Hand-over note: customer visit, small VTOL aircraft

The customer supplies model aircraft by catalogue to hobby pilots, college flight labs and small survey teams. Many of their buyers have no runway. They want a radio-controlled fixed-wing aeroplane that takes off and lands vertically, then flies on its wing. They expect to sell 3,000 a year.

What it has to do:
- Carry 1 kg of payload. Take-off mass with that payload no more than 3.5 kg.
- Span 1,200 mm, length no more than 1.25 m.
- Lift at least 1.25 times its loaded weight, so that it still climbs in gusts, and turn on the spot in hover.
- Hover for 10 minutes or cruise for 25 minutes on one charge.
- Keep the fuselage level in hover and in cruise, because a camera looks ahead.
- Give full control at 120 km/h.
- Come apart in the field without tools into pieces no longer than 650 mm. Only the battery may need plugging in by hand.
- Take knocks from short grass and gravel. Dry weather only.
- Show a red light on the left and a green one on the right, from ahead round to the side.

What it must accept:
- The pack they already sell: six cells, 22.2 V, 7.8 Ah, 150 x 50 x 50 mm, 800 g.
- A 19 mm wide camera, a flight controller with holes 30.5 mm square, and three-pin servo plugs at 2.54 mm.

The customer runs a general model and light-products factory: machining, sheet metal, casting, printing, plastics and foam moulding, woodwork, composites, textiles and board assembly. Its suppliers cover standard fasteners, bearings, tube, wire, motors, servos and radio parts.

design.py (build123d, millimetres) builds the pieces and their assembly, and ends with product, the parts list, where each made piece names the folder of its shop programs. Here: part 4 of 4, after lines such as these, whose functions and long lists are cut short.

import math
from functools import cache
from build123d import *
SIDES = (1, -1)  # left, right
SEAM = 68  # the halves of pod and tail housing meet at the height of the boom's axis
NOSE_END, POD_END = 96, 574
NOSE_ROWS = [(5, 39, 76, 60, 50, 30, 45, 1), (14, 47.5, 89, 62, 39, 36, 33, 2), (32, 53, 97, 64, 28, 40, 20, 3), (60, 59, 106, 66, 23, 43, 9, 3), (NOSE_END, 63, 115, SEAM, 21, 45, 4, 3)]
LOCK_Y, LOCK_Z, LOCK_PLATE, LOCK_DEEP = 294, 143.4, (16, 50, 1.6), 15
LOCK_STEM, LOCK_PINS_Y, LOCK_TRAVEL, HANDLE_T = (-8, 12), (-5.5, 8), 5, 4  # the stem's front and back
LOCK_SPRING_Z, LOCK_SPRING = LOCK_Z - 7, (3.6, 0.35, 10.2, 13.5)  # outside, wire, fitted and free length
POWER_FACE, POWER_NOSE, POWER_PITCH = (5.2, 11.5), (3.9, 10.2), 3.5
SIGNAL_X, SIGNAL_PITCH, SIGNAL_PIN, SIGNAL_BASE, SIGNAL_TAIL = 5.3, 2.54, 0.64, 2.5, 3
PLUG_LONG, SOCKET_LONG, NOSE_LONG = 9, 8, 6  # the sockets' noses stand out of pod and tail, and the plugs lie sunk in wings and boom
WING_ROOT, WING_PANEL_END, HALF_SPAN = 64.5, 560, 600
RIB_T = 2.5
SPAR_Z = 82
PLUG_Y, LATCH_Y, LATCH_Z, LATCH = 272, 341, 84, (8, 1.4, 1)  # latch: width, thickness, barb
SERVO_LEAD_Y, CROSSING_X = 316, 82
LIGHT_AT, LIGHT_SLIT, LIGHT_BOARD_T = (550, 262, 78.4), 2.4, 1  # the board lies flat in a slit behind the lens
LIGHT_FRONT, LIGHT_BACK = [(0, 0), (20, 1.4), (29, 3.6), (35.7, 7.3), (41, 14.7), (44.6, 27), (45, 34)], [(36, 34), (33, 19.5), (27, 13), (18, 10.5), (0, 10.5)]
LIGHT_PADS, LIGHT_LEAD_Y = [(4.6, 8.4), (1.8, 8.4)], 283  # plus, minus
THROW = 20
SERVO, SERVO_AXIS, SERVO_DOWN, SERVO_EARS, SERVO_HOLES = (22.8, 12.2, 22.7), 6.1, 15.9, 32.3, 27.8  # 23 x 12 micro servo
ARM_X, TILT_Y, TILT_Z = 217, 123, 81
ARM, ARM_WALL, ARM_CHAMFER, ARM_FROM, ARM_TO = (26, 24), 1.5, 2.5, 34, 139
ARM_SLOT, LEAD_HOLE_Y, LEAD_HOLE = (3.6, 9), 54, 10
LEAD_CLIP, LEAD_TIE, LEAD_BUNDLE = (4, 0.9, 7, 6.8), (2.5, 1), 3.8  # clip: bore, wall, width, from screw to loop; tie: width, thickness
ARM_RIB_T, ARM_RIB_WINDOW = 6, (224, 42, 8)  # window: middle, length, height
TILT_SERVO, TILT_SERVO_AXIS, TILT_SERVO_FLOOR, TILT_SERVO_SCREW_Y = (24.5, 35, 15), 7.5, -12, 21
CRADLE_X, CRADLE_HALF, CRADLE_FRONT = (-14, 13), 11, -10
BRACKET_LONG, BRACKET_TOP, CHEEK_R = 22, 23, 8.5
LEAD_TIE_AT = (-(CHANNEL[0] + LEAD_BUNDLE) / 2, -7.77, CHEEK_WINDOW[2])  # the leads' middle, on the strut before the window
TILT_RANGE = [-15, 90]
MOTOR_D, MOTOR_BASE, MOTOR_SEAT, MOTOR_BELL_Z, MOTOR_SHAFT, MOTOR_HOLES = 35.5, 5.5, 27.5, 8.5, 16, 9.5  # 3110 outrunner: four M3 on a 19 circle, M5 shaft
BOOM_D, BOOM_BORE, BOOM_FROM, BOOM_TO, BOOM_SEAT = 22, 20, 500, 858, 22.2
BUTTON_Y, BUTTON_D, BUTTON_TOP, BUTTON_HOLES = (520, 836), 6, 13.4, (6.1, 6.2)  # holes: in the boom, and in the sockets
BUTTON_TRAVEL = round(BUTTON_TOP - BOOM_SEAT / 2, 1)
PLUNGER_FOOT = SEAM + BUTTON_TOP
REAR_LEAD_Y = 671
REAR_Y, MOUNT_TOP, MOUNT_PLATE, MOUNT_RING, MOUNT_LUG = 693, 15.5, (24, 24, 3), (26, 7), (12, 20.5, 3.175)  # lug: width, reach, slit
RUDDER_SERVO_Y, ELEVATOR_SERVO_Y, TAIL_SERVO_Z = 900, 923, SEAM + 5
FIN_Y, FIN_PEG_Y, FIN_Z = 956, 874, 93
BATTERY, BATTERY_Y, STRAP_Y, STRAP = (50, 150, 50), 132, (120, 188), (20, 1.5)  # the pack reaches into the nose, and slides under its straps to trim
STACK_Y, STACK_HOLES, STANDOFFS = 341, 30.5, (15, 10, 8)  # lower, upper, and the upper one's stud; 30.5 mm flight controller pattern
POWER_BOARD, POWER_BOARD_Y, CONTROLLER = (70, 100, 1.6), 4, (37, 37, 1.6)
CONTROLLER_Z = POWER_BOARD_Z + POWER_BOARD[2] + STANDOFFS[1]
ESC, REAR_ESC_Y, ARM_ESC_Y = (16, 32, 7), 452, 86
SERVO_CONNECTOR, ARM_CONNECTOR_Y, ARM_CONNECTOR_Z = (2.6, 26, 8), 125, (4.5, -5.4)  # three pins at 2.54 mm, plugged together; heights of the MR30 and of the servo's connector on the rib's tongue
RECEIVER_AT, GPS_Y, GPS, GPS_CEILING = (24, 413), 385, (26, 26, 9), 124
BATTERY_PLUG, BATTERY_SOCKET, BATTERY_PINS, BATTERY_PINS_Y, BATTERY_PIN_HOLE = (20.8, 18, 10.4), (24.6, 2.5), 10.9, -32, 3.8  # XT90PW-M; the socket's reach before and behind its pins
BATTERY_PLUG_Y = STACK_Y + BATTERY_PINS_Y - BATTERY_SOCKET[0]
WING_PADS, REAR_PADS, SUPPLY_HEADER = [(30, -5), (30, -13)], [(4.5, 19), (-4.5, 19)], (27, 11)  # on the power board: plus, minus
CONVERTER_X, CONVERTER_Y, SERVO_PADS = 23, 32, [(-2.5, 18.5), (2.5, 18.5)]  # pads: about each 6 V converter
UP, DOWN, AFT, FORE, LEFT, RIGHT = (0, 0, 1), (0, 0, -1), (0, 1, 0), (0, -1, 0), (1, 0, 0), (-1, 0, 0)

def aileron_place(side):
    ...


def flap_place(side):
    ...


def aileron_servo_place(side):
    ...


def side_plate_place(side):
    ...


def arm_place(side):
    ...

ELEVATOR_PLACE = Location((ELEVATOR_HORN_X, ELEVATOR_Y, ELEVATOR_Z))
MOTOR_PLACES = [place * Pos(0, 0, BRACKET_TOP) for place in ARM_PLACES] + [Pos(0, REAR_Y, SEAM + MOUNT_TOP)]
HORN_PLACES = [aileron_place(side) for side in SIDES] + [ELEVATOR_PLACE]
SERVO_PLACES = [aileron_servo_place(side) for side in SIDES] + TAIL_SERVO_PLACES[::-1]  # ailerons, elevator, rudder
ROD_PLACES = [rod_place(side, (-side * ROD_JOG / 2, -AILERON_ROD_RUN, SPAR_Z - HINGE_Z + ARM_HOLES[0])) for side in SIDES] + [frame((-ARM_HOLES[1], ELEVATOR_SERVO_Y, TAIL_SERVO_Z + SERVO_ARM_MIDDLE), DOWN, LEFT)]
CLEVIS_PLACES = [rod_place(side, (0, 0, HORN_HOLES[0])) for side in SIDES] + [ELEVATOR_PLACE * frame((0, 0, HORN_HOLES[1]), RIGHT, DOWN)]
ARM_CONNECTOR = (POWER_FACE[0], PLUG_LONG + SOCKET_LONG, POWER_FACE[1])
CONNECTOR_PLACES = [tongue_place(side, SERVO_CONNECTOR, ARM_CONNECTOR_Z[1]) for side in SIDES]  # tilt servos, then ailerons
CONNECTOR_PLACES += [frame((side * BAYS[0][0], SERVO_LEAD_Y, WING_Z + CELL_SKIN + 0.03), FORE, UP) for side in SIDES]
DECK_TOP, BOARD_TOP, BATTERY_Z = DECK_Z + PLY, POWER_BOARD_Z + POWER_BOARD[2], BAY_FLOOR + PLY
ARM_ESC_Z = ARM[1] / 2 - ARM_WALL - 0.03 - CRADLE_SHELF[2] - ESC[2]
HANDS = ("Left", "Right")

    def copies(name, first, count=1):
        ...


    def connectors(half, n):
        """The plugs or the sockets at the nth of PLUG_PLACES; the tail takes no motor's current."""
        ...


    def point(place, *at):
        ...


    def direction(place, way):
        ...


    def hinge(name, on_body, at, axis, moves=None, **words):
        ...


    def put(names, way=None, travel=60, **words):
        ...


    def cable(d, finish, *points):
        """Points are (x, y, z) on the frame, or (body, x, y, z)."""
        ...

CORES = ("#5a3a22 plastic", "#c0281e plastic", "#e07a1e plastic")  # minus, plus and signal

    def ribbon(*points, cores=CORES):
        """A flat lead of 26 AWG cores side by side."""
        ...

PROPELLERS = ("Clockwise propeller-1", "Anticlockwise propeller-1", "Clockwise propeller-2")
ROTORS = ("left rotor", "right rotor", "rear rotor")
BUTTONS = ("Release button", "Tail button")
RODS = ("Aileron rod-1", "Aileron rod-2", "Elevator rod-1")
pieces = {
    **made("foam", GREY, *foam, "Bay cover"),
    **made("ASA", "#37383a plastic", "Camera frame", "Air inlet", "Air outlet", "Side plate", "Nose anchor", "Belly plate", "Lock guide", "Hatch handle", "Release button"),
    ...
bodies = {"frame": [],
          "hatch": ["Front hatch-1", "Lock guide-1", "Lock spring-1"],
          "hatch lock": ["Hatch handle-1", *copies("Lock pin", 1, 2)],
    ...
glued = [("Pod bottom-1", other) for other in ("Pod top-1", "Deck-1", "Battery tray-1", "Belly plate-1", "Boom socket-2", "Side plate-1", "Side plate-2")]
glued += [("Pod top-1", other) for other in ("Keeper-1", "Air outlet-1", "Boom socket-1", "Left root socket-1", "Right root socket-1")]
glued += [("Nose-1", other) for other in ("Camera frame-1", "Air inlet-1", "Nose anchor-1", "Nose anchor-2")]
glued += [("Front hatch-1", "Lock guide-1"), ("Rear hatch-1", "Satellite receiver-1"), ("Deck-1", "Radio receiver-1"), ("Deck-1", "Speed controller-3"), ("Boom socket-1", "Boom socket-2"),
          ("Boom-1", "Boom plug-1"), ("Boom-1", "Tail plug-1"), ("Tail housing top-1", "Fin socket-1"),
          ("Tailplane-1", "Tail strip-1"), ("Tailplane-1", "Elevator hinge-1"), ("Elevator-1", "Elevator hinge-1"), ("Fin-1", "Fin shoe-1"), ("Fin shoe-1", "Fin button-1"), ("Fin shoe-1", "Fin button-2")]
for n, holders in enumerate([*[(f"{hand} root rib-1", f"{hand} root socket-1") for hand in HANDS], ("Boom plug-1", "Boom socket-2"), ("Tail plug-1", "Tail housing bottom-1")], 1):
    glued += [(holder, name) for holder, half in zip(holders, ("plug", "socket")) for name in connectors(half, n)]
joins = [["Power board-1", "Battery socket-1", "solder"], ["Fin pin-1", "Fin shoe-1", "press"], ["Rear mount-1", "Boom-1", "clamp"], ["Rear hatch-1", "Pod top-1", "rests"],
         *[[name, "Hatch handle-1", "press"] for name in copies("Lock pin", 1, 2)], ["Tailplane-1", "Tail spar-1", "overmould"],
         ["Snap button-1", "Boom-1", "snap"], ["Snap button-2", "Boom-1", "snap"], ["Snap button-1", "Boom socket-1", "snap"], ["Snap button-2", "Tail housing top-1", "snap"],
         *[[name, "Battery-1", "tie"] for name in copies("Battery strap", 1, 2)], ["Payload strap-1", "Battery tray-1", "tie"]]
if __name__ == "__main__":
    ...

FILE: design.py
    joints = [hinge("rear rotor", "frame", point(MOTOR_PLACES[2]), DOWN),
              hinge("elevator servo", "frame", point(SERVO_PLACES[2]), UP, range=[-27.5, 27.5]),
              # The Z-bend has play in its hole, and with the clevis pin keeps the rod from unscrewing
              {"name": "elevator rod", "type": "ball", "on": "elevator servo", "moves": "elevator rod", "at": point(ROD_PLACES[2]), "axis": UP, "range": {"tilt": [-3, 3], "lean": [-3, 3], "turn": [-32, 32]}},
              hinge("elevator", "frame", point(ELEVATOR_PLACE), LEFT, range=[-THROW - 1, THROW + 1], flexes="Elevator hinge-1"),
              hinge("rudder servo", "frame", point(SERVO_PLACES[3]), UP, range=[-53, 53]),
              hinge("fin", "frame", [0, FIN_Y, FIN_Z], UP, range=[-THROW, THROW]),
              # The hatch has no pin: it tips up about its tongue and is then lifted off
              hinge("hatch", "frame", [0, NOSE_END, NOSE_ROWS[-1][2]], LEFT, range=[0, 20], holds_by="hand", after={"hatch lock": LOCK_TRAVEL}),
              {"name": "hatch lock", "type": "slide", "on": "hatch", "moves": "hatch lock", "at": [0, LOCK_Y, LOCK_Z], "axis": FORE, "range": [0, LOCK_TRAVEL]},
              *[{"name": name.lower(), "type": "slide", "on": "frame", "moves": name.lower(), "at": [0, y, PLUNGER_FOOT], "axis": DOWN, "range": [0, BUTTON_TRAVEL], "holds_by": [f"Snap button-{n}", f"{name}-1"]}
                for n, (name, y) in enumerate(zip(BUTTONS, BUTTON_Y), 1)]]
    loops = [{"between": ["elevator rod", "elevator"], "type": "ball", "at": point(CLEVIS_PLACES[2]), "axis": LEFT},
             {"between": ["rudder servo", "fin"], "type": "slot", "at": [0, FIN_PEG_Y, FIN_Z - 4], "axis": UP, "along": FORE}]
    # Rotors: 0.0165 N m an ampere, 0.23 ohm. Full throttle is 24 A, 11,500 rpm and 21 N on a charged pack, and 19 A and 17 N at 22.2 V; hover at 3.5 kg takes 0.2 N m at 8,400 rpm.
    # Servos: a third of the stall torque in steady use. Full aileron at 120 km/h takes 0.09 N m; the hinge tape adds 0.015, and 0.022 at the elevator.
    drives = [{"joint": rotor, "by": [f"Motor windings-{n}", f"Motor bell-{n}"], "rated": 0.27, "peak": 0.36, "speed": 67000} for n, rotor in enumerate(ROTORS, 1)]
    drives += [{"joint": joint, "by": [f"Servo-{n}", f"Servo output-{n}"], "rated": 0.12, "peak": 0.35, "speed": 600}
               for n, joint in enumerate(("left aileron servo", "right aileron servo", "elevator servo", "rudder servo"), 1)]

    def motor_steps(n):
        return [put([f"Motor base-{n}", f"Motor windings-{n}", f"Motor bell-{n}"], UP), put(copies("Motor screw", 4 * n - 3, 4), DOWN, 45)]

    def linkage_steps(n):
        place, clevis_place = HORN_PLACES[n - 1], CLEVIS_PLACES[n - 1]
        return [put(f"Control horn-{n}", UP, 40), put(f"Horn plate-{n}", DOWN, 20), put(f"Horn screw-{n}", DOWN, 20),
                put(f"Clevis-{n}", path=[[v * 8 for v in direction(place, FORE)], [0, 0, 40]]), put(f"Clevis pin-{n}", direction(clevis_place, RIGHT), 14), put(RODS[n - 1], in_place="threaded")]

    wing_steps = []
    for n, (side, hand) in enumerate(zip(SIDES, HANDS), 1):
        name, foam_wing, out, inward = hand.lower(), f"{hand} wing-1", (side, 0, 0), (-side, 0, 0)
        along_hinge = direction(aileron_place(side), LEFT)
        bodies |= {f"{name} tilt": [f"Tilt bracket-{n}", f"Tilt servo disc-{n}", f"Bearing outer ring-{n}", f"Lead tie-{n}", f"Motor base-{n}", f"Motor windings-{n}", *copies("Disc screw", 2 * n - 1, 2), *copies("Motor screw", 4 * n - 3, 4)],
                   f"{name} aileron": [f"{hand} aileron-1", f"Control horn-{n}", f"Horn plate-{n}", f"Horn screw-{n}"],
                   f"{name} aileron servo": [f"Servo output-{n}", f"Servo arm-{n}"],
                   f"{name} aileron rod": [f"Aileron rod-{n}", f"Clevis-{n}", f"Clevis pin-{n}"],
                   f"{name} flap": [f"{hand} flap-1"]}
        joints += [hinge(f"{name} tilt", "frame", point(arm_place(side)), LEFT, range=TILT_RANGE),
                   hinge(f"{name} rotor", f"{name} tilt", point(MOTOR_PLACES[n - 1]), (0, 0, -side)),
                   hinge(f"{name} aileron servo", "frame", point(SERVO_PLACES[n - 1]), along_hinge, range=[-30, 30]),
                   hinge(f"{name} aileron rod", f"{name} aileron servo", point(ROD_PLACES[n - 1]), along_hinge),
                   hinge(f"{name} aileron", "frame", point(aileron_place(side)), along_hinge, range=[-THROW - 1, THROW + 1], flexes=f"Aileron hinge-{n}"),
                   hinge(f"{name} flap", "frame", point(flap_place(side)), direction(flap_place(side), RIGHT), range=[0, 40], flexes=f"Flap hinge-{n}", holds_by=[f"{hand} flap-1", foam_wing])]
        loops.append({"between": [f"{name} aileron rod", f"{name} aileron"], "at": point(CLEVIS_PLACES[n - 1]), "axis": along_hinge})
        drives.append({"joint": f"{name} tilt", "by": [f"Tilt servo-{n}", f"Tilt servo disc-{n}"], "rated": 0.5, "peak": 1.5, "speed": 400})
        glued += [(foam_wing, other) for other in (f"{hand} wing panel-1", f"{hand} root rib-1", f"{hand} lens-1", f"{hand} upper saddle-1", f"Main sleeve-{n}", f"Rear sleeve-{n}", f"Arm rib-{n}", f"Servo-{n}", f"Light board-{n}",
                                                   f"Aileron hinge-{n}", f"Flap hinge-{n}")]
        glued += [(f"{hand} wing panel-1", other) for other in (f"Servo connector-{n + 2}", *copies("Bay cover", 3 * n - 2, 3))]
        glued += [(f"Arm rib-{n}", other) for other in (f"Main sleeve-{n}", f"Rear sleeve-{n}", f"Arm connector-{n}", f"Servo connector-{n}")]
        glued += [(f"Main sleeve-{n}", f"Outer spar-{n}"), (f"Main sleeve-{n}", f"{hand} root rib-1"), (f"Servo cradle-{n}", f"Speed controller-{n}"), (f"{hand} aileron-1", f"Aileron hinge-{n}"), (f"{hand} flap-1", f"Flap hinge-{n}")]
        glued.append((f"Bearing outer ring-{n}", f"Tilt bracket-{n}"))  # retaining compound, which sets after the pivot screw has drawn the bearing to its place
        joins += [[f"{hand} root rib-1", f"{hand} root socket-1", "snap"], [f"Lead tie-{n}", f"Tilt bracket-{n}", "tie"]]
        # The arm's leads reach out of its rear end, and are plugged in on the rib's tongue before it is slid home.
        wing_steps += [
            {"group": f"{name} motor", "steps": [put(f"Tilt bracket-{n}"), *motor_steps(n), put([f"Bearing inner ring-{n}", f"Bearing outer ring-{n}"], LEFT, 12)]},
            {"group": f"{name} tube", "steps": [put(f"Arm-{n}"), put(f"Arm grommet-{n}", RIGHT, 20)]},
            {"group": f"{name} arm", "steps": [
                put(f"Servo cradle-{n}"), put([f"Tilt servo-{n}", f"Tilt servo disc-{n}"], LEFT, 40), put(f"Speed controller-{n}", DOWN, 30), put(f"Lead clip-{n}", RIGHT, 20), put(f"Tilt servo screw-{n}", RIGHT, 20),
                put(f"@{name} tube", AFT, 90), put(copies("Cradle screw", 4 * n - 3, 2), LEFT, 20), put(copies("Cradle screw", 4 * n - 1, 2), RIGHT, 20),
                put(f"@{name} motor", UP), put(copies("Disc screw", 2 * n - 1, 2), LEFT, 20), put(f"Pivot screw-{n}", RIGHT, 20), put(f"Lead tie-{n}", in_place="tied")]},
            {"group": f"{name} spar", "steps": [put(f"Arm rib-{n}"), put([f"Main sleeve-{n}", f"Rear sleeve-{n}"], inward, 130), put(f"Outer spar-{n}", out),
                                                put(f"Arm connector-{n}", inward, 20), put(f"Servo connector-{n}", inward, 20)]},
            {"group": f"{name} panel", "steps": [put(f"{hand} wing panel-1"), put(f"Servo connector-{n + 2}", UP, 20), put(copies("Bay cover", 3 * n - 2, 3), DOWN, 20)]},
            {"group": f"{name} wing", "steps": [
                put(foam_wing), put(f"Light board-{n}", FORE, 50), put(f"@{name} spar", DOWN, 40), put([f"Servo-{n}", f"Servo output-{n}", f"Servo arm-{n}"], DOWN, 50), put(f"@{name} panel", DOWN, 40),
                put(f"{hand} root rib-1", inward, 60), put(connectors("plug", n), inward, 40), put(f"{hand} lens-1", (side, -1, 0), 40),
                put(f"{hand} aileron-1", UP, 40), put(f"{hand} flap-1", DOWN, 30), put([f"Aileron hinge-{n}", f"Flap hinge-{n}"], DOWN, 20), *linkage_steps(n),
                put(f"{hand} upper saddle-1", UP, 40), put(f"@{name} arm", FORE), put(f"{hand} lower saddle-1", DOWN, 40), put([*copies("Saddle screw", 2 * n - 1, 2), *copies("Keel screw", 2 * n - 1, 2)], DOWN, 40)]}]
    joins += [[a, b, "glue"] for a, b in glued]

    order = [
        {"group": "deck", "steps": [
            put("Deck-1"), put(copies("Lower standoff", 1, 4), UP), put(copies("Deck screw", 1, 4), DOWN), put("Power board-1", UP), put(["Battery socket-1", "Battery plug-1"], UP), put(copies("Upper standoff", 1, 4), UP),
            put("Flight controller-1", UP), put(copies("Controller screw", 1, 4), UP), put(["Radio receiver-1", "Speed controller-3"], UP)]},
        {"group": "boom socket", "steps": [put("Boom socket-2"), put(connectors("socket", 3), UP), put("Boom socket-1", UP), put(copies("Socket screw", 1, 2), UP), put(copies("Socket screw", 3, 2), DOWN)]},
        {"group": "pod top", "steps": [
            put("Pod top-1"), put("Release button-1", DOWN), put(["Keeper-1", "Air outlet-1"], UP), put("Left root socket-1", LEFT), put("Right root socket-1", RIGHT),
            put(connectors("socket", 1), LEFT), put(connectors("socket", 2), RIGHT)]},
        {"group": "nose", "steps": [put("Nose-1"), put("Camera frame-1", FORE), put("Air inlet-1", UP),
                                    *[put(f"Nose anchor-{n}", path=[[v * 20 for v in direction(side_plate_place(side), DOWN)], [0, 70, 0]]) for n, side in enumerate(SIDES, 1)]]},
        {"group": "lock", "steps": [put("Hatch handle-1"), put("Lock spring-1", FORE, 20)]},
        {"group": "hatch lock", "steps": [put("Lock guide-1"), put("@lock", path=[[0, -LOCK_TRAVEL, 0], [0, 0, 60]]), put(copies("Lock pin", 1, 2), LEFT, 20)]},
        {"group": "front hatch", "steps": [put("Front hatch-1"), put("@hatch lock", UP, 70)]},
        {"group": "rear hatch", "steps": [put("Rear hatch-1"), put("Satellite receiver-1", DOWN)]},
        {"group": "rear motor", "steps": [put("Rear mount-1"), *motor_steps(3)]},
        {"group": "boom", "steps": [put("Boom-1"), put("Boom grommet-1", UP, 20), put("@rear motor", AFT, 200), put("Clamp screw-1", LEFT, 20), put("Snap button-1", FORE, 80), put("Snap button-2", AFT, 80),
                                    put("Boom plug-1", FORE, 30), put("Tail plug-1", AFT, 30), put(connectors("plug", 3), FORE, 30), put(connectors("plug", 4), AFT, 30)]},
        {"group": "tailplane", "steps": [put("Tail spar-1"), put("Tailplane-1", in_place="poured"), put("Tail strip-1", UP), put("Elevator-1", AFT, 80), put("Elevator hinge-1", DOWN)]},
        {"group": "tail", "steps": [
            put("Tail housing bottom-1"), put(connectors("socket", 4), UP), put("@tailplane", UP), put(["Servo-3", "Servo output-3"], UP), put(["Servo-4", "Servo output-4"], UP), put(copies("Servo screw", 1, 4), UP),
            put("Tail housing top-1", UP), put(copies("Housing screw", 1, 6), DOWN), put(["Fin socket-1", "Tail button-1"], UP), put(["Servo arm-3", "Servo cross arm-1"], UP), put("Rudder arm-1", UP), put(copies("Rudder arm screw", 1, 2), UP), *linkage_steps(3)]},
        {"group": "fin", "steps": [put("Fin shoe-1"), put("Fin pin-1", DOWN), put(copies("Fin button", 1, 2), UP, 40), put("Fin-1", UP)]},
        *wing_steps,
        put("Pod bottom-1"), put("Belly plate-1", DOWN), put("Battery tray-1", UP, 80), put("@deck", UP), put("@boom socket", UP), put("@pod top", UP),
        put("@boom", AFT, 110), put("@tail", AFT, 80), put("@fin", UP),
        put(["Main spar-1", "Rear spar-1"], LEFT, 380), put("@left wing", LEFT, 260), put("@right wing", RIGHT, 260),
        put("Battery-1", UP, 140), put(copies("Battery strap", 1, 2), in_place="threaded"), put("Payload strap-1", in_place="threaded"), put("@rear hatch", path=[[0, -12, 3], [0, 0, 60]]), put("@front hatch", path=[[0, -8, 0], [0, 0, 70]]), put("@nose", FORE),
        put("Side plate-1", LEFT, 20), put("Side plate-2", RIGHT, 20), *[put(f"Nose screw-{n}", direction(side_plate_place(side), UP), 20) for n, side in enumerate(SIDES, 1)],
        put(list(PROPELLERS), UP), put(copies("Propeller nut", 1, 3), UP)]

    #   22.2 V (25.2 charged), 75 A peak: battery, XT90 pair (10 AWG), then shunt, surge diode and 940 uF on the power board, and a fuse of 30 A before each of three speed controllers of 35 A (16 AWG).
    #       The front two are fed through an MR30 at the wing's root and another in the arm, whose third pins carry their signal. Each feeds its motor by three phase leads (18 AWG); the rear ones pass the boom's MR30.
    #   6 V, 5 A, twice: converters on the power board, each behind a fuse of 3 A. The left one feeds the left wing and the elevator, the right one the right wing and the rudder:
    #       a tilt servo (2.8 A stalled), two control servos (0.9 A each) and a tip light (0.08 A), 4.7 A at most. Each servo has its own leads from the board, and its own strip of pins.
    #   5 V, 2 A: a third converter with its own fuse, to the flight controller, and from it to the satellite receiver with compass and the radio receiver.
    #   Signals: outputs 1 to 3 drive the speed controllers, 4 and 5 the tilt servos, 6 to 9 ailerons, elevator and rudder. Each servo reads its own potentiometer.
    #   Stop: the radio's disarm switch cuts all three speed controllers, a lost link or a low battery starts a landing, and pulling the battery plug takes all power off.
    #       If a rotor fails in hover, the flight controller stops the other two. It doesn't arm with the front rotors forward, and stops them and turns them up before a landing without hover.
    #   The pack has no protection board, as is usual in such models: the fuses guard against a short circuit, the flight controller's landing and the speed controllers' cut-off against deep discharge.
    POLES, LOOM = ("red rubber", "black rubber"), "#2b2b2e plastic"
    PHASES, POWER_PINS = (-1.9, 0, 1.9), (POWER_PITCH, -POWER_PITCH, 0)  # pins: plus, minus and signal, or the three phases
    BUNDLE = [(0, 1.05), (0.9, -0.5), (-0.9, -0.5)]
    header_long = NOSE_LONG + SIGNAL_BASE + SIGNAL_TAIL
    socket_x, plug_x, header_x = (WING_ROOT - RIB_T + reach for reach in (-SOCKET_LONG, PLUG_LONG, header_long))
    boom_socket_y, esc_z, controller_back, connector_z = BOOM_FROM - SOCKET_LONG, DECK_TOP + ESC[2] / 2, STACK_Y + CONTROLLER[1] / 2, CONTROLLER_Z + 4
    arm_esc_front, arm_esc_back, arm_esc_z = ARM_ESC_Y - ESC[1] / 2, ARM_ESC_Y + ESC[1] / 2, ARM_ESC_Z + ESC[2] / 2
    pin_z, motor_z = BOARD_TOP + BATTERY_PLUG[2] / 2, MOTOR_BASE / 2
    servo_end = point(aileron_servo_place(1), SERVO_AXIS, 0, 3 - SERVO_DOWN)
    # About the tilt axis, a front motor's phase leads leave the arm's side and are held by the clip. They pass the axis outside the bearing to the tie, which stays 28 to 31 from the clip at every tilt.
    clip_x, clip_z = CRADLE_X[0] - LEAD_CLIP[0] / 2 - LEAD_CLIP[1], -LEAD_CLIP[3]
    TO_AXIS = [(0, arm_esc_front, arm_esc_z), (-0.5, 62, 4), (-4.5, LEAD_HOLE_Y + 1, 1), (-10, LEAD_HOLE_Y, 0), (-15, LEAD_HOLE_Y - 0.4, 0), (-20.5, 47, -1.5), (-18.5, 35, -5.5),
               *[(clip_x, TILT_SERVO_SCREW_Y + along, clip_z) for along in (7, 0, -3.5)], (-20.2, 11.5, -6.2), (-23.5, 3, -2.8)]
    TO_MOTOR = [(*LEAD_TIE_AT[:2], LEAD_TIE_AT[2] - 2), (*LEAD_TIE_AT[:2], LEAD_TIE_AT[2] + 3), (-22, -5.5, BRACKET_TOP - 2), (-19, -2, BRACKET_TOP + 3.2), (-10, 0, BRACKET_TOP + motor_z)]

    cables = [cable(3.6, pole, (side * BATTERY_PINS / 2, BATTERY_Y + BATTERY[1] / 2, pin_z), (side * 12, 237, pin_z - 10), (side * BATTERY_PINS / 2, BATTERY_PLUG_Y - BATTERY_PLUG[1], pin_z)) for side, pole in zip(SIDES[::-1], POLES)]
    cables += [cable(2.2, pole, (x, STACK_Y + y, BOARD_TOP), (x, 372, 67.5), (x, 398, 67), (x, 418, 54), (x, REAR_ESC_Y - ESC[1] / 2, esc_z)) for (x, y), pole in zip(REAR_PADS, POLES)]
    cables += [
        cable(2.5, LOOM, (SUPPLY_HEADER[0], STACK_Y + SUPPLY_HEADER[1], BOARD_TOP + 7), (26, 350, 72), (CONTROLLER[0] / 2, 345, connector_z)),  # 5 V, and the sensed current and voltage
        *ribbon((0, controller_back, connector_z), (0, 398, 70), (0, 418, 55), (0, REAR_ESC_Y - ESC[1] / 2, esc_z)),
        *ribbon((RECEIVER_AT[0], RECEIVER_AT[1] - 12, DECK_TOP + 3), (24, 396, 49), (22, 399, 57), (16, 397, 67), (11, 380, 73), (9, controller_back, connector_z)),
        cable(2.5, LOOM, (6, GPS_Y - 7, GPS_CEILING - GPS[2]), (6, 384, 103), (-6, 400, 97), (-25, 392, 96), (-26, 366, 96), (-10, 354, 94), (4, 357, 86),
              (6, STACK_Y + 16, CONTROLLER_Z + 6))]  # 90 of slack, so that the rear hatch can be laid aside
    for x, pin in zip(PHASES, sorted(POWER_PINS)):
        cables += [cable(1.8, POLES[1], (x, REAR_ESC_Y + ESC[1] / 2, esc_z), (x, 473.5, 51), (x, 476.5, 61 + pin / 2), (x / 2, 483, SEAM + pin - 0.4), (0, boom_socket_y - 3, SEAM + pin), (0, boom_socket_y, SEAM + pin)),
                   cable(1.8, POLES[1], (0, BOOM_FROM + PLUG_LONG, SEAM + pin), (0, BOOM_FROM + PLUG_LONG + 5, SEAM + pin), (5.3, 538, SEAM + x), (5.3, 570, SEAM + x), (x + 2, 625, SEAM + x / 2), (x, 660, SEAM - 1),
                         (x, REAR_LEAD_Y - 1.7, SEAM + 5), (x, REAR_LEAD_Y + 0.5, SEAM + 12.5), (x, REAR_LEAD_Y + 6, SEAM + 17.5), (x, REAR_Y - 10, SEAM + MOUNT_TOP + motor_z))]
    cables += [*ribbon((-SIGNAL_X, BOOM_TO + SOCKET_LONG, SEAM), (-SIGNAL_X, BOOM_TO + SOCKET_LONG + 3, SEAM), (-4, 876, SEAM - 3), (-4, RUDDER_SERVO_Y + SERVO_AXIS - SERVO[0], SEAM - 6)),
               *ribbon((SIGNAL_X, BOOM_TO + SOCKET_LONG, SEAM), (SIGNAL_X, BOOM_TO + SOCKET_LONG + 3, SEAM), (4.6, 877, SEAM - 3), (7.3, 883.5, SEAM - 4), (7.4, 890, SEAM - 4), (7.3, 908, SEAM - 5),
                       (4.5, ELEVATOR_SERVO_Y - SERVO_AXIS, SEAM - 6))]

    half, level = SERVO_CONNECTOR[1] / 2, SERVO_CONNECTOR[2] / 2
    for n, (side, hand) in enumerate(zip(SIDES, HANDS)):
        def sided(*points):
            return [(side * x, y, z) for x, y, z in points]

        def in_arm(*points):
            """About the tilt axis, with x outboard."""
            return sided(*[(ARM_X + x, TILT_Y + y, TILT_Z + z) for x, y, z in points])

        def servo_feed(output, rise, *points):
            """Minus and plus rise from this side's converter, and the signal comes from the flight controller's output."""
            pads = [(side * CONVERTER_X + x, STACK_Y + CONVERTER_Y + y) for x, y in SERVO_PADS[::-1]]
            starts = [[(x, y, BOARD_TOP), (x, y + rise, BOARD_TOP + 6)] for x, y in pads] + [sided(*output)]
            return [cable(0.9, core, *start, *[(x, y, z + 0.9 * (k - 1)) for x, y, z in points]) for k, (core, start) in enumerate(zip(CORES, starts))]

        def to_arm(y, z, x, high):
            """Along the wing's channel, and round the corner to a connector on the rib's tongue."""
            return sided((CROSSING_X + 8, y, z), (ARM_X - 30, y, z), (ARM_X - 15, y, z + (high - z) / 5), (x - 1.6, 268.5, high), (x, TILT_Y + ARM_TO + 0.5, high))

        outputs = [[(CONTROLLER[0] / 2, STACK_Y - y, connector_z), (30, STACK_Y - y - 6, connector_z - 1)] for y in (7, 5, 3)]
        feeds = [sided((x, STACK_Y + y, BOARD_TOP), (x + 1, STACK_Y + y - 8, 68.5 + 2.4 * k)) for k, (x, y) in enumerate(WING_PADS[::-1])][::-1] + [sided(*outputs[0])]
        for k, (feed, pin, (d, finish)) in enumerate(zip(feeds, POWER_PINS, [*[(2.2, pole) for pole in POLES], (0.9, CORES[2])])):
            z, high, x, out = SPAR_Z + pin, ARM_CONNECTOR_Z[0] + pin, -(ARM_RIB_T + ARM_CONNECTOR[0]) / 2, 2.2 * k
            cables += [cable(d, finish, *feed, *sided((32, 298, 71.5 + pin / 3), (34, 282, 76.5 + pin / 2), (43, PLUG_Y + 0.5, z - 0.4), (socket_x - 3, PLUG_Y, z), (socket_x, PLUG_Y, z))),
                       cable(d, finish, *sided((plug_x, PLUG_Y, z), (plug_x + 4, PLUG_Y, z)), *to_arm(PLUG_Y, z, ARM_X + x, TILT_Z + high), *in_arm((x, ARM_CONNECTOR_Y + ARM_CONNECTOR[1] / 2, high))),
                       cable(d, finish, *in_arm((x, ARM_CONNECTOR_Y - ARM_CONNECTOR[1] / 2, high), (x - 0.5, 108, high - 2.5), (-4.8 - out, 94, -5), (0, 86 - out, -6.5), (4.8 + out, 94, -7), (4.8 + out, 103, -7),
                                                (4.8 + out, 109.5, -0.8), (4.4 + out * 0.7, arm_esc_back, arm_esc_z)))]  # 70 of slack
        for way, output in zip(SIDES[::-1], outputs[1:]):  # tilt servo, aileron
            y = PLUG_Y + way * SIGNAL_X
            cables += servo_feed(output, -1.5, *sided((40 + way, 322, 70), (40 + way, 298, 71.5), (41 + way, y + 7, 78), (47, y, SPAR_Z), (socket_x - 3, y, SPAR_Z), (socket_x, y, SPAR_Z)))
        cables += servo_feed([(6, controller_back, connector_z), (7, 400, 72)], 1.5, *sided((8, 440, SEAM), (SIGNAL_X, 478, SEAM), (SIGNAL_X, boom_socket_y - 3, SEAM), (SIGNAL_X, boom_socket_y, SEAM)))
        x, high = -(ARM_RIB_T + SERVO_CONNECTOR[0]) / 2, ARM_CONNECTOR_Z[1]
        cables += [
            *ribbon(*sided((SIGNAL_X, BOOM_FROM + header_long, SEAM), *[(7.5, y, SEAM) for y in (535, 560, REAR_LEAD_Y, 800, 822)], (SIGNAL_X, BOOM_TO - header_long, SEAM))),
            *ribbon(*sided((header_x, PLUG_Y - SIGNAL_X, SPAR_Z)), *to_arm(PLUG_Y - 3, SPAR_Z - 2, ARM_X + x, TILT_Z + high + 0.5), point(CONNECTOR_PLACES[n], 0, half, level)),
            *ribbon(point(CONNECTOR_PLACES[n], 0, -half, level), *in_arm((-8, 90, -8), (-7, 57, -5), (-3.5, 53, -5), (0, 57, -5), (0, 74, -5), (3.5, 78, -5), (7, 74, -5), (7, 56, -4)),
                    *[(side * ARM_X + 6, TILT_Y + y, TILT_Z) for y in (ARM_FROM + 8, ARM_FROM + 1, TILT_SERVO[1] - TILT_SERVO_AXIS)]),  # 55 of slack
            *ribbon(*sided((header_x, PLUG_Y + SIGNAL_X, SPAR_Z + 1.2), (CROSSING_X - 2, 280, 86), (CROSSING_X - 1, 291, 91), (CROSSING_X - 2, 304, 91.5), (CROSSING_X - 1.5, 313, 87), (CROSSING_X + 4, SERVO_LEAD_Y, 82),
                           *[(x, SERVO_LEAD_Y, 81.5) for x in (100, 140)]), point(CONNECTOR_PLACES[n + 2], 0, -side * half, level)),
            *ribbon(point(CONNECTOR_PLACES[n + 2], 0, side * half, level), *sided(*[(x, SERVO_LEAD_Y, 81.5) for x in (205, 230, servo_end[0] - 18, servo_end[0] - 6)], servo_end)),
            *ribbon(*sided(*[(x, y, SPAR_Z - 1.6) for x, y in ((header_x, PLUG_Y + SIGNAL_X), (CROSSING_X + 8, PLUG_Y + 3.5), (ARM_X - 20, PLUG_Y + 1), (ARM_X + 8, PLUG_Y + 0.3), (LIGHT_AT[0] - 16, LIGHT_LEAD_Y - 0.6))],
                           (LIGHT_AT[0] - 2, LIGHT_LEAD_Y - 1.5, LIGHT_AT[2] + 1), (LIGHT_AT[0] + 3, LIGHT_LEAD_Y - 6.5, LIGHT_AT[2] + 0.45), (LIGHT_AT[0] + 3.2, LIGHT_AT[1] + LIGHT_BACK[-1][1], LIGHT_AT[2] + 0.45)), cores=POLES[::-1])]
        origin, tilt = arm_place(side).position, f"{hand.lower()} tilt"
        for u, v in BUNDLE:
            cables.append(cable(1.8, POLES[1], *[tuple(origin + (x + u, y - u, z + v)) for x, y, z in TO_AXIS], *[(tilt, *(origin + (x + u, y + v, z - u))) for x, y, z in TO_MOTOR]))

    def spin(turns):
        return {rotor: 360 * turns for rotor in ROTORS}

    def controls(roll, pitch, yaw):
        return {"left aileron servo": 29 * roll, "right aileron servo": -29 * roll, "elevator servo": 27 * pitch, "rudder servo": 52 * yaw}

    product = {
        "name": "Tilt-rotor VTOL model aeroplane, 1,200 mm",
        "yearly": 3000,
        "pieces": pieces, "bodies": bodies, "joins": joins, "joints": joints, "loops": loops, "drives": drives, "cables": cables, "order": order,
        "bends": [[f"Snap button-{n}", f"{name}-1"] for n, name in enumerate(BUTTONS, 1)],
        "stops": [*[{"joint": "release button", "at": at, "between": ["Release button-1", other]} for at, other in ((0, "Pod top-1"), (BUTTON_TRAVEL, "Boom socket-1"))],
                  *[{"joint": "tail button", "at": at, "between": ["Tail button-1", "Tail housing top-1"]} for at in (0, BUTTON_TRAVEL)],
                  *[{"joint": "hatch lock", "at": at, "between": ["Hatch handle-1", "Lock guide-1"]} for at in (0, LOCK_TRAVEL)],
                  *[{"joint": f"{hand.lower()} tilt", "at": TILT_RANGE[0], "between": [f"Tilt bracket-{n}", f"Servo cradle-{n}"]} for n, hand in enumerate(HANDS, 1)]],
        "springs": [{"copy": "Lock spring-1", "from": ["hatch", [0, LOCK_Y + LOCK_STEM[0] - LOCK_SPRING[2], LOCK_SPRING_Z]], "to": ["hatch lock", [0, LOCK_Y + LOCK_STEM[0], LOCK_SPRING_Z]]}],
        "tools": [{"on": "Battery tray-1", "at": [0, 250, BATTERY_Z], "payload_kg": 1}],
        "balances": True,  # it flies; on the ground it lies on its curved belly, and can rock back 5 degrees until the tail touches
        "show": [{"move": spin(3), "seconds": 1, "steady": True},
                 {"move": {**spin(5), "left tilt": -15, "right tilt": 15}, "seconds": 0.7, "steady": True},
                 {"move": {**spin(8), "left tilt": 45, "right tilt": 45}, "seconds": 1, "steady": True},
                 {"move": {"left rotor": 3960, "right rotor": 3960, "left tilt": 90, "right tilt": 90}, "seconds": 1, "steady": True},
                 {"move": {"left rotor": 4680, "right rotor": 4680, **controls(1, 1, 1)}, "seconds": 0.7, "steady": True},
                 {"move": {"left rotor": 5760, "right rotor": 5760, **controls(-1, -1, -1)}, "seconds": 1, "steady": True},
                 {"move": {"left rotor": 6840, "right rotor": 6840, "rear rotor": 3960, "left tilt": 0, "right tilt": 0, **controls(0, 0, 0)}, "seconds": 1.2, "steady": True}],
        "spec": {"grams": 2750, "size": [2 * HALF_SPAN, 1110, None], "volts": 22.2,
                 "loads": [{"on": f"Motor base-{n}", "newtons": 20, "way": UP} for n in (1, 2, 3)]},  # full thrust
    }
